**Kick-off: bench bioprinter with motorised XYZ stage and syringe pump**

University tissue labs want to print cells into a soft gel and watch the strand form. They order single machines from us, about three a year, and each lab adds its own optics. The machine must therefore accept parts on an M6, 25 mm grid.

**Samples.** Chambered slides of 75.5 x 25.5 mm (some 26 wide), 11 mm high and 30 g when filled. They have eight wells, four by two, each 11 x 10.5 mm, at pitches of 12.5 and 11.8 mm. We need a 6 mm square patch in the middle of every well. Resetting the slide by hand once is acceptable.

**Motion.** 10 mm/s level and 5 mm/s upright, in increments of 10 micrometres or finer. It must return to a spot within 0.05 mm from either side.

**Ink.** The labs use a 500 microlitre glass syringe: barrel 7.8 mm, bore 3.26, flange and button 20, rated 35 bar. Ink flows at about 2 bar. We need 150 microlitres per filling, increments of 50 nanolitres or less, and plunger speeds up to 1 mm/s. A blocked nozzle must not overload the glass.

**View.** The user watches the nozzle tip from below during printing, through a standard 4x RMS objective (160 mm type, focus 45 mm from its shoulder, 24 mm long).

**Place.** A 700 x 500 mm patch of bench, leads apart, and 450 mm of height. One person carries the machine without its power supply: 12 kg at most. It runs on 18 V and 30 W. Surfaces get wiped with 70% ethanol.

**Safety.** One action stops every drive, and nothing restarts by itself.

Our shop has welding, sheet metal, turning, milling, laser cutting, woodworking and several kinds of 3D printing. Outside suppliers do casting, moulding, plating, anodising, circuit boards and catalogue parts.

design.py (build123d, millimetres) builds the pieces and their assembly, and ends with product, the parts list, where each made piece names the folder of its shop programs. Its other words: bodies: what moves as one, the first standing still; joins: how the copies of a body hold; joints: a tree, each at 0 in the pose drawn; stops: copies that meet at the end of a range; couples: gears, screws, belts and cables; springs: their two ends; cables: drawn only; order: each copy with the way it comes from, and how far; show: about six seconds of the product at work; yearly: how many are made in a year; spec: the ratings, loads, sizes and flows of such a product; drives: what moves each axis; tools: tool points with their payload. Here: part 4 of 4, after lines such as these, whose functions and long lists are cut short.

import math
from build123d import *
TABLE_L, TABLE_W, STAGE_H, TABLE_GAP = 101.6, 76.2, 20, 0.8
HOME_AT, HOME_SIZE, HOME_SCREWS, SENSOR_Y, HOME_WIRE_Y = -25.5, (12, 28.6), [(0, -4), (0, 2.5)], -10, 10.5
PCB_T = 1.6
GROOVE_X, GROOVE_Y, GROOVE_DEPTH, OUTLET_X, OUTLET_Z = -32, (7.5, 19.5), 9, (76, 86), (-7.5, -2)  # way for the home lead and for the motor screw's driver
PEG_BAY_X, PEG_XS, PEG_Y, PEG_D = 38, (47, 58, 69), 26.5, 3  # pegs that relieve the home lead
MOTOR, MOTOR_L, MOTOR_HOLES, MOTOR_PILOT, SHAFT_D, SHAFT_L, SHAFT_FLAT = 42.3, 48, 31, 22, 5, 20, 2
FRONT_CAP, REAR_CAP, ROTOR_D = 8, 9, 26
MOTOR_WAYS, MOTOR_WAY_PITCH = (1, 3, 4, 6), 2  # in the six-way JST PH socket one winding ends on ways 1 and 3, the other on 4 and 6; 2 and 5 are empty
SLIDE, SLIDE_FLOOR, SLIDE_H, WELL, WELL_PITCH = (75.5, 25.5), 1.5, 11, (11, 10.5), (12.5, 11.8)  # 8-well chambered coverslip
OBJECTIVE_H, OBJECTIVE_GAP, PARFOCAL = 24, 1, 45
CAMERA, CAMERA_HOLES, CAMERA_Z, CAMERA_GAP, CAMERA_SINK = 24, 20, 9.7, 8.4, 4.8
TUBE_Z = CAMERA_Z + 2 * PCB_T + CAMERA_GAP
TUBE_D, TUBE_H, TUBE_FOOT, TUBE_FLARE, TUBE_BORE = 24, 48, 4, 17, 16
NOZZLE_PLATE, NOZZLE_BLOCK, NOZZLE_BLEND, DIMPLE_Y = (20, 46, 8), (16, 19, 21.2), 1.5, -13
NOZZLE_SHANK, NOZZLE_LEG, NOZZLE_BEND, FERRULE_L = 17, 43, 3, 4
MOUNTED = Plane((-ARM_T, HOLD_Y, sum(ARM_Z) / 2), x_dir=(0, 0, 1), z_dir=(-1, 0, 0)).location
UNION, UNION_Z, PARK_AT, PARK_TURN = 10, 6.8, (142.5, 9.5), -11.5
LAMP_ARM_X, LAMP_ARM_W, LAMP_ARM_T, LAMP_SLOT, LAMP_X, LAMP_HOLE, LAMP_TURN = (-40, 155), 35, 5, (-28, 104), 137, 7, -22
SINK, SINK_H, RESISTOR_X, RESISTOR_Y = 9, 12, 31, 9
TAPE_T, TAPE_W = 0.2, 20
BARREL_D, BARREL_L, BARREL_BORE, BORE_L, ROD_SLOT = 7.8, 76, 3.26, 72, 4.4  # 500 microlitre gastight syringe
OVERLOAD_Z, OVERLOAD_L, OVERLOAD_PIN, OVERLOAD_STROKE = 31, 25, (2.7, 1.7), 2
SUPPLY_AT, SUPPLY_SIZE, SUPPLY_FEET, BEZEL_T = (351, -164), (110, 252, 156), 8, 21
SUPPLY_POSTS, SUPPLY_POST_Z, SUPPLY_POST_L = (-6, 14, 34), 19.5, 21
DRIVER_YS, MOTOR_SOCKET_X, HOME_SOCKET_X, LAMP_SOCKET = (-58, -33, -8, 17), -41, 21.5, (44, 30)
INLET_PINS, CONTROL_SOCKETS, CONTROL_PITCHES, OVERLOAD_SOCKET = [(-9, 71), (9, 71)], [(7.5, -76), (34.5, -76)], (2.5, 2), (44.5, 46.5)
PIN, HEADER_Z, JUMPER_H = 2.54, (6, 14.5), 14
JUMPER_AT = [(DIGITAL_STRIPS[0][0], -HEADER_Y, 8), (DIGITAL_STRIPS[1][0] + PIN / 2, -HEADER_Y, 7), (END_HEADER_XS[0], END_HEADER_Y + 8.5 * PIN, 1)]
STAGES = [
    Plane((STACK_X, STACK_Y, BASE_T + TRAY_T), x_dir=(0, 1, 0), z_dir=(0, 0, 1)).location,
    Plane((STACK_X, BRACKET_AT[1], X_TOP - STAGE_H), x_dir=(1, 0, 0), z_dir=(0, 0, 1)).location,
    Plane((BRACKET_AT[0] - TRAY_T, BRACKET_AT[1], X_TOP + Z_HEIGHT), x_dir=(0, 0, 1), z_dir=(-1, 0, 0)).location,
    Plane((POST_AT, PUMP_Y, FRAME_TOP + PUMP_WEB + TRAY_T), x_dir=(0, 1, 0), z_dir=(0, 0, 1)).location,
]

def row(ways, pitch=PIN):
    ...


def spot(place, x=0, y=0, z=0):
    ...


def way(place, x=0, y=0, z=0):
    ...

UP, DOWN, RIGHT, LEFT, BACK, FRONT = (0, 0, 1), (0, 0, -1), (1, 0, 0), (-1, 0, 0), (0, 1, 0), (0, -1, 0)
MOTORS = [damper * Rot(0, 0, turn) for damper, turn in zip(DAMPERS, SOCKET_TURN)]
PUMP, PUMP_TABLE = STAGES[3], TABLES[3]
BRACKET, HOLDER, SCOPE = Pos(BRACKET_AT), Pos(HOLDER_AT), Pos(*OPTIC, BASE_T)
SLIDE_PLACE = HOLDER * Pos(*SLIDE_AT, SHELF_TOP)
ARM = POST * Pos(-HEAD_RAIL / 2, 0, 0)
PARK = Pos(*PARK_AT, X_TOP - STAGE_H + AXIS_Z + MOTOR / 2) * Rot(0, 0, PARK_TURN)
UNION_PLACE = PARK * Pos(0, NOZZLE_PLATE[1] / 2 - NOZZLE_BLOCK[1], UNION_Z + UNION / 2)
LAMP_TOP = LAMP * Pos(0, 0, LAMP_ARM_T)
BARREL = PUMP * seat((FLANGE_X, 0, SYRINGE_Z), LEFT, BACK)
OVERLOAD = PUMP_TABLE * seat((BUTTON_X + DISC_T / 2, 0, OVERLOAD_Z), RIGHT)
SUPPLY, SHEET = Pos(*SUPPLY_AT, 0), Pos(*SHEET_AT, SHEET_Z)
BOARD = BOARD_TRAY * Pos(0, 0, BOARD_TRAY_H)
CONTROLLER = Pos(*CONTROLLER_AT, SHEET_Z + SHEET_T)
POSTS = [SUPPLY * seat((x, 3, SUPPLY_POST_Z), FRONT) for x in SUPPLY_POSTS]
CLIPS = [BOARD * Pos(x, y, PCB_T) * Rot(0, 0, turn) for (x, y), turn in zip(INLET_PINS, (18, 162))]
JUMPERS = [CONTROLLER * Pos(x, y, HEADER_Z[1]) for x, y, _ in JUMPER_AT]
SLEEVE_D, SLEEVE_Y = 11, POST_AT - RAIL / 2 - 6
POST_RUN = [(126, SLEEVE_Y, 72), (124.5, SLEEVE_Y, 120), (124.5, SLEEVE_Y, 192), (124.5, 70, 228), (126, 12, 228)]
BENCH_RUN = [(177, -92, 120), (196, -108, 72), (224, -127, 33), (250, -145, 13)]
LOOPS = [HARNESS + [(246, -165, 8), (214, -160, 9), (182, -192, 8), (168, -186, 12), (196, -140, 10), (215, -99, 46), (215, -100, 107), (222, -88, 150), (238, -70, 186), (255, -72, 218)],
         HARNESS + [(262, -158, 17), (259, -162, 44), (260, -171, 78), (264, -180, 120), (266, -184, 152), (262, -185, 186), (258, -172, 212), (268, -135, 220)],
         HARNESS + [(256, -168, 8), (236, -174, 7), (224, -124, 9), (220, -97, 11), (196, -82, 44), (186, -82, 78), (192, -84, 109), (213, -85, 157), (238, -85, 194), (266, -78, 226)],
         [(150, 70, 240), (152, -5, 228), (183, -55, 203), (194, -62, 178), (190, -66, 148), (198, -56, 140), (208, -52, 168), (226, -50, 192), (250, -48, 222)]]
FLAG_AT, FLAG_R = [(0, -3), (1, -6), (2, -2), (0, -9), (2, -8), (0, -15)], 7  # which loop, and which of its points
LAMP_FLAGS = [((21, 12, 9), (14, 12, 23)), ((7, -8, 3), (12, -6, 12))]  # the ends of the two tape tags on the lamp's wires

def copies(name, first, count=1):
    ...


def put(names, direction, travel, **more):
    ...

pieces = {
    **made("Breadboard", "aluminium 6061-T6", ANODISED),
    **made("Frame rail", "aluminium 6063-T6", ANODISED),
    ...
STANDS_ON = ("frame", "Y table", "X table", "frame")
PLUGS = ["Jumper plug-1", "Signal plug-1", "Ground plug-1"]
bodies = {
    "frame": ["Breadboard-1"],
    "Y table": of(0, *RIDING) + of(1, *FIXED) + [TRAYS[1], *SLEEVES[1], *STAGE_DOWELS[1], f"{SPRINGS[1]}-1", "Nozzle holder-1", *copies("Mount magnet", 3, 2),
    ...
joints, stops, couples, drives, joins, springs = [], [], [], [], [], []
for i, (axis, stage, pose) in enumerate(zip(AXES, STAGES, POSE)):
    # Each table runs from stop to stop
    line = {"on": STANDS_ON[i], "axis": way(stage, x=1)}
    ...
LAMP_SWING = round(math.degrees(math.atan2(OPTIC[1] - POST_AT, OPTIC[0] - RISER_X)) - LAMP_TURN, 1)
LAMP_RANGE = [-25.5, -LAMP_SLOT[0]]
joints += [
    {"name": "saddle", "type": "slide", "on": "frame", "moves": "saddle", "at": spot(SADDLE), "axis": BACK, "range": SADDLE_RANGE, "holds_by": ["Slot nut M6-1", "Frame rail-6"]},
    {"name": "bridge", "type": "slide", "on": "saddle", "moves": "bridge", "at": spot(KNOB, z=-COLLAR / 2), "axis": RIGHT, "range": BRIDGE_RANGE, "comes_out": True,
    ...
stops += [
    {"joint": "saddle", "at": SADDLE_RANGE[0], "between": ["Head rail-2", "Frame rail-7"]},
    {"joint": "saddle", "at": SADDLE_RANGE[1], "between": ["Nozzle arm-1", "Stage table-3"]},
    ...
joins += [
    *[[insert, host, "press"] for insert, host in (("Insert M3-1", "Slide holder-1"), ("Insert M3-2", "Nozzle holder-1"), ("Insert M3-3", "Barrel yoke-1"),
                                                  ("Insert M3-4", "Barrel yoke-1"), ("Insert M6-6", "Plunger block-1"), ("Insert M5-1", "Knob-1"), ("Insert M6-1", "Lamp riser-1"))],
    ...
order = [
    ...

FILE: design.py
    {"group": "yoke", "steps": [{"put": ["Barrel yoke-1"]}, put(copies("Insert M3", 3, 2), BACK, 8), put(copies("Flange ball plunger", 1, 2), BACK, 10)]}, put("@yoke", UP, 20),
    put(copies("Yoke washer", 1, 4), UP, 15), put(copies("Yoke bolt", 1, 4), UP, 60),
    put(["Syringe barrel-1", "Syringe flange-1", "Syringe nut-1", "Syringe plunger-1", "Syringe button-1"], UP, 20),
    put("Chambered slide-1", UP, 15), put("Slide set screw-1", FRONT, 12), put("Support bath-1", UP, 15),  # the bath is a gel that is pipetted in
    {"group": "print nozzle", "steps": [{"put": ["Nozzle holder-1"]}, put("Insert M3-2", UP, 8), put(copies("Mount magnet", 3, 2) + copies("Holder dowel", 1, 2), DOWN, 6),
                                        put("Union-1", way(PARK, y=1), 30), put("Union set screw-1", UP, 8), put("Nozzle-1", way(PARK, y=1), 10)]}, put("@print nozzle", UP, 20),
    put("Tweezers-1", LEFT, 10), {"put": ["Tweezer tape-1", "Cable tape-1", "Cable tape-2", "Rail tape-1"], "in_place": "wound"},
    put([f"Supply {part}-1" for part in ("case", "front", "display", "transformer", "plus post", "minus post", "earth post")], UP, 20),
    put("Board sheet-1", UP, 10), put(["Board tray-1", "Solderless board-1", "Sheet tape-1"], UP, 15), put(copies("Insert M3", 5, 6), UP, 8),
    put("Driver board-1", UP, 10), put(copies("Board screw", 1, 6), UP, 10),
    put([f"Controller {part}-1" for part in ("tray", "board", "headers", "ports")], UP, 20), put(PLUGS, UP, 10), put("Controller plug-1", RIGHT, 12),
    put(["Red lead clip-1", "Black lead clip-1"], UP, 15), put(["Red lead plug-1", "Black lead plug-1"], FRONT, 20),
    {"put": copies("Lead flag", 1, len(FLAG_AT)) + copies("Lamp wire tag", 1, 2) + ["Plug tape-1", "Cable tie-1"], "in_place": "wound"},
]


def cable(d, finish, *runs):
    """A cable through runs of (body, points); at each point it heads from the point before to the point after."""
    points = [(body, Vector(p)) for body, run in runs for p in run]
    through = []
    for k, (body, p) in enumerate(points):
        heading = sum(((b[1] - a[1]).normalized() for a, b in zip(points[max(k - 1, 0):k + 1], points[max(k - 1, 0) + 1:k + 2])), Vector())
        through.append([body, [round(v, 2) for v in p], [round(v, 3) for v in heading.normalized()]])
    return {"d": d, "finish": finish, "through": through}


def beside(points, shift):
    return [Vector(p) + Vector(shift) for p in points]


def into_socket(x, y):
    """The last stretch of a lead, down into a socket of the driver board."""
    return [spot(BOARD, x, y, 22), spot(BOARD, x, y, 16), spot(BOARD, x, y, PCB_T + 7)]


# Each motor's and home switch's way to the harness; the Z and lamp wires go round behind the Y motor
REAR_RUN = [(-44, 128, 24), (-42, 168, 14), (0, 200, 7), (70, 196, 9), (98, 152, 19), (94, 108, 19), (108, 90, 28), (124, 101, 50)]
MOTOR_RUNS = [[("frame", [(70, 176, 30), (100, 150, 20), (96, 110, 20), (108, 92, 32), (124, 101, 52)])],
              [("Y table", [(166, 12, 20), (166, -8, 6), (180, -6, 6), (196, 30, 12)]), ("frame", [(182, 76, 14), (160, 96, 24), (134, 102, 42)])],
              [("X table", [(-93, 33, 258), (-90, 44, 215), (-72, 75, 166), (-56, 88, 136)]), ("frame", [(-46, 100, 70)] + REAR_RUN)],
              [("frame", [(161, 122, 268)])]]
HOME_RUNS = [[("frame", beside(REAR_RUN, (2, 2, -2)))],
             [("Y table", [(90, 84, 46)]), ("frame", [(98, 98, 32), (116, 100, 36), (124, 103, 54)])],
             [("X table", [(-42, 82, 188), (-44, 88, 145)]), ("frame", [(-42, 104, 70)] + beside(REAR_RUN, (3, -2, 1)))],
             [("frame", [(85, 63, 260), (98, 64, 250), (108, 65, 232), (126, 66, 216)])]]
HOME_COLOURS = ("#e87a1c plastic", "#7a4aa8 plastic", "#e8c21c plastic", "#e8c21c plastic")
WIRES = ("#c8281e plastic", "#1f4fc0 plastic", "#13906a plastic", "black plastic")
RIBBON = ("#e8c21c plastic", "#e87a1c plastic", "#1f4fc0 plastic", "#13906a plastic", "#7a4aa8 plastic", "white plastic", "#c8281e plastic", "#777777 plastic")

# Supply rails:
#   18 V, 1.6 A at most (5 A available): bench supply, by the red and black leads to the driver board's inlet, through its 3 A fuse and diode to the surge diode and bulk capacitor; to the drivers through transistor Q2, which starts softly.
#   3.3 V, 50 mA: the converter on the driver board, ahead of Q2, for the drivers' logic and the home switches.
#   5 V, 0.5 A each: the computer's USB, for the controller and for the camera.
# Y, X, Z and pump motors (0.3 A a phase, so that a stall stays near 112 N): drivers A1 to A4, sockets J11 to J14, four wires each through the harness.
# Y, X, Z and pump home switches, which also mark the far limit: a three-core lead each, plugged in under the stage and at sockets J21 to J24, then to the controller's inputs.
# Pump overload switch: a two-core lead through the harness to socket J6, a latched Micro-Fit that no other lead's plug enters.
# Lamp (45 mA): transistor Q1 and socket J3, two wires through the harness and up the left rear post.
# Controller: step, direction, enable, home, lamp, running and ground by sixteen jumpers to the keyed sockets J2 and J4.
# Stop: relay K1 holds itself and Q2 on. Stop switch SW1, the overload switch and the supply's button each drop it, which cuts all four drives and takes
#   the running line low, so that the controller ends its program. Only start button SW2 pulls it in again.
# Freeing an overload: SW2 bridges the overload switch, but not the stop switch, for as long as it is held. The running line stays low meanwhile, and in that state
#   the controller only draws the plunger back and lowers the slide. Once the switch has closed, the relay holds itself and the line goes high.
cables = [cable(SLEEVE_D, "#151515 plastic", ("frame", POST_RUN)), cable(SLEEVE_D, "#151515 plastic", ("frame", BENCH_RUN))]

for i, (stage, motor) in enumerate(zip(STAGES, MOTORS)):
    for k, colour in enumerate(WIRES):
        shift = (1.3 * (k - 1.5), 1.3 * (i - 1.5), 0.9 * (k - 1.5))
        plug = [spot(motor, row(6, MOTOR_WAY_PITCH)[MOTOR_WAYS[k] - 1], MOTOR / 2 + out, REAR_CAP / 2 - MOTOR_L) for out in (1.5, 10)]
        cables.append(cable(1.3, colour, (STANDS_ON[i], plug), *[(body, beside(run, shift)) for body, run in MOTOR_RUNS[i]],
                            ("frame", beside(LOOPS[i], shift) + into_socket(MOTOR_SOCKET_X, DRIVER_YS[i] + 2.5 * (k - 1.5)))))
    weave = [(x, PEG_Y - 2.7 * (-1) ** k, -6) for k, x in enumerate(PEG_XS)]
    inside = [(HOME_AT, HOME_WIRE_Y, -1), (HOME_AT, HOME_WIRE_Y, -2.5), *[(x, HOME_WIRE_Y, -7) for x in (HOME_AT + 7, HOME_AT + 12, 0, PEG_BAY_X - 15, PEG_BAY_X - 8)],
              (PEG_BAY_X + 3, GROOVE_Y[1], -7), *weave, (sum(OUTLET_X) / 2, PEG_Y + 4, -4.7), (sum(OUTLET_X) / 2, TABLE_W / 2 + 4, -4.7)]
    shift = (1.8 * (i - 1.5), 3.4 if i in (1, 2) else -3, 0)
    cables.append(cable(1.8, HOME_COLOURS[i], (STANDS_ON[i], [spot(stage, *p) for p in inside]), *HOME_RUNS[i],
                        ("frame", beside(LOOPS[i], shift) + [spot(BOARD, -15, DRIVER_YS[i], 66)] + into_socket(HOME_SOCKET_X, DRIVER_YS[i]))))
overload_end = OVERLOAD_PIN[1] + OVERLOAD_L
cables.append(cable(1.8, "black plastic", ("pump table", [spot(OVERLOAD, z=overload_end + out) for out in (-1, 4)] + [spot(PUMP_TABLE, 78, -10, OVERLOAD_Z + 1)]),
                    ("frame", [spot(PUMP, 74, -40, 27), spot(PUMP, 80, -48, 0)] + beside(LOOPS[3][1:], (-3, 3, 0))
                     + [spot(BOARD, -5, OVERLOAD_SOCKET[1] - 25, 72)] + into_socket(*OVERLOAD_SOCKET))))
for k, colour in enumerate(("#d83c30 plastic", "#a8935c plastic")):
    side = 0.7 - 1.4 * k
    on_arm = [(LAMP_X - 3.3, side, -1), (LAMP_X - 9, side, -1), (LAMP_X - 22, side, 2.5), (70, side, 1.5), (55, side, 1.5), (45, side, 1.5)]
    if k == 0:  # the resistors lie in the red wire
        cables.append(cable(1.3, colour, ("lamp", [spot(LAMP_TOP, *p) for p in on_arm + [(36, -0.5, 4.5), (RESISTOR_X, 1.5, 4.5), (RESISTOR_X, RESISTOR_Y - SINK / 2, 4.5)]])))
        on_arm = [(RESISTOR_X, RESISTOR_Y + SINK / 2, 4.5), (RESISTOR_X - 2, 18, 4), (23, 16, 4.5)]
    else:  # the tan wire hangs over the arm's edge in a loop
        on_arm += [(37, -9, 3), (37, -19, 1), (35, -21, -4), (27, -21, -7), (15, -21, -3), (8, -15, 2), *LAMP_FLAGS[1], (19, -1, 10), (23, 7, 5)]
    on_arm += [*beside(LAMP_FLAGS[0], (0, side, 0)), (24, 14 + side, 34), (56, 16 + side, 31), (86, 18 + side, 22), (96, 16 + side, 11), (70, 24 + side, 4), (36, 26 + side, 8), (9, 24 + side, 18)]
    behind = [(-20, 30 + side, 9), (-44, 33 + side, -2), (-59, 29 + side, -13), (-64, 20 + side, -30)]
    down = [(-139, 150, 240), (-118, 148, 150), (-72, 143, 74), (-52, 150, 40)] + REAR_RUN[1:]
    cables.append(cable(1.3, colour, ("lamp", [spot(LAMP_TOP, *p) for p in on_arm]),
                        ("frame", [spot(LAMP_TOP, *p) for p in behind] + beside(down + LOOPS[2], (3.4, side, side))
                         + [spot(BOARD, 0, LAMP_SOCKET[1] - 50 + side, 80)] + into_socket(LAMP_SOCKET[0], LAMP_SOCKET[1] + 1.25 - 2.5 * k))))
JUMPER_TOPS = [spot(place, pin, 0, JUMPER_H) for place, (_, _, ways) in zip(JUMPERS, JUMPER_AT) for pin in row(ways)]
SOCKET_WAYS = [spot(BOARD, x + pin, y, PCB_T + 6) for (x, y), pitch in zip(CONTROL_SOCKETS, CONTROL_PITCHES) for pin in row(8, pitch)]
for k, (top, end) in enumerate(zip(JUMPER_TOPS, SOCKET_WAYS)):
    arch = ((top[0] + end[0]) / 2, (top[1] + end[1]) / 2, top[2] + 30 + 5 * (3 * k % 8))
    cables.append(cable(1.3, RIBBON[k % 8], ("frame", [top, (*top[:2], top[2] + 14), arch, (*end[:2], end[2] + 24), end])))
cables += [
    cable(3.6, "#d8342c plastic", ("frame", [spot(POSTS[0], z=SUPPLY_POST_L + 20), spot(POSTS[0], z=SUPPLY_POST_L + 36), (349, -264, 18), (345, -335, 50), (305, -345, 140), (272, -299, 180),
                                             (250, -213, 180), (227, -140, 180), (212, -66, 180), (231, -10, 180), spot(CLIPS[0], -66, 0, 3), spot(CLIPS[0], -56, 0, 3)])),
    cable(3.6, "black plastic", ("frame", [spot(POSTS[1], z=SUPPLY_POST_L + 20), spot(POSTS[1], z=SUPPLY_POST_L + 36), (358, -262, 16), (400, -320, 8), (465, -260, 40), (470, -130, 150),
                                           (440, -20, 182), spot(CLIPS[1], -70, 0, 3), spot(CLIPS[1], -56, 0, 3)])),
    cable(3.6, "white plastic", ("frame", [spot(SCOPE, 0, -CAMERA / 2 - 32, CAMERA_Z - 1.6), (-75, -90, 20.5), (-64, -112, 19), (-49, -149, 16.5), (-40, -185, 5), (-39, -225, 2), (-43, -275, 2)])),
    cable(3.6, "white plastic", ("frame", [spot(CONTROLLER, 83, -8, 7.6), spot(CONTROLLER, 98, -8, 7.6), (490, -150, 120), (505, -130, 30), (540, -110, 2)])),
    cable(7, "black rubber", ("frame", [spot(SUPPLY, 0, SUPPLY_SIZE[1], 40), spot(SUPPLY, 0, SUPPLY_SIZE[1] + 20, 40), spot(SUPPLY, 0, SUPPLY_SIZE[1] + 70, 6), spot(SUPPLY, 0, SUPPLY_SIZE[1] + 110, 3.5)])),
    # The fine tube, from the syringe to the nozzle's union
    cable(1.6, "#a9c2cf plastic", ("frame", [spot(BARREL, z=BARREL_L + 5), spot(BARREL, z=BARREL_L + 14), (119, -136, 294), (116, -143, 257), (110, -142, 224), (104, -134, 188), (110, -106, 160)]),
          ("Y table", [(126, -62, 128), spot(UNION_PLACE, y=-26, z=2), spot(UNION_PLACE, y=-10), spot(UNION_PLACE, y=2)])),
]

# Where saddle, carrier and post are set for the mounted nozzle's tip to lie in the focus
TIP = spot(ARM * Pos(-TAPE_T, 0, 0) * MOUNTED, -NOZZLE_LEG, NOZZLE_PLATE[1] / 2 + FERRULE_L + NOZZLE_SHANK, UNION_Z + UNION / 2)
FOCUS = spot(SCOPE, z=TUBE_Z + TUBE_H + PARFOCAL)
HEAD_SETTING = {joint: round(aim - tip, 1) for joint, aim, tip in zip(("carrier", "saddle", "post"), FOCUS, TIP)}

product = {
    "name": "Bench bioprinter with motorised XYZ stage and syringe pump",
    "yearly": 3,
    "pieces": pieces,
    "bodies": bodies,
    "joins": joins,
    "joints": joints,
    "stops": stops,
    "couples": couples,
    "springs": springs,
    "drives": drives,
    "tools": [{"on": "Slide holder-1", "at": spot(SLIDE_PLACE, y=SLIDE[1] / 2), "payload_kg": 0.03}],
    "cables": cables,
    "order": order,
    "show": [
        {"move": {"lamp.turn": LAMP_SWING, "Z": -5.5, "pump": 8}, "seconds": 0.8},
        {"move": {"lamp.slide": LAMP_RANGE[1], **HEAD_SETTING}, "seconds": 0.8},
        {"move": {"Z": 6}, "seconds": 0.6},
        {"move": {"X": 6.5, "pump": 4}, "seconds": 0.5, "steady": True},
        {"move": {"Y": 5, "pump": 1}, "seconds": 0.5, "steady": True},
        {"move": {"X": 0, "pump": -3}, "seconds": 0.5, "steady": True},
        {"move": {"Z": -5.5}, "seconds": 0.5},
        {"move": {"X": -12.5, "Y": -12}, "seconds": 0.7},
        {"move": {"Z": 6}, "seconds": 0.5},
        {"move": {"X": -6, "pump": -7}, "seconds": 0.5, "steady": True},
        {"move": {"Y": -7, "pump": -11}, "seconds": 0.5, "steady": True},
        {"move": {"Z": -5.5}, "seconds": 0.5},
    ],
    # The mass is an estimate: 9.5 kg for the machine, 4.9 kg for the supply and boards
    "spec": {"grams": 14400, "volts": 18, "watts": 30, "mates": [["Breadboard-1", "M6"], ["Motor tray-1", "NEMA 17"], ["Pump shelf-1", "NEMA 17"]],
             "flows": [{"of": "water", "bar": 2, "in": spot(BARREL, z=BARREL_L - 6), "out": spot(BARREL, z=BARREL_L + 7)},
                       {"of": "water", "bar": 2, "in": spot(UNION_PLACE), "out": spot(UNION_PLACE, y=NOZZLE_BLOCK[1] + 8)}]},
}
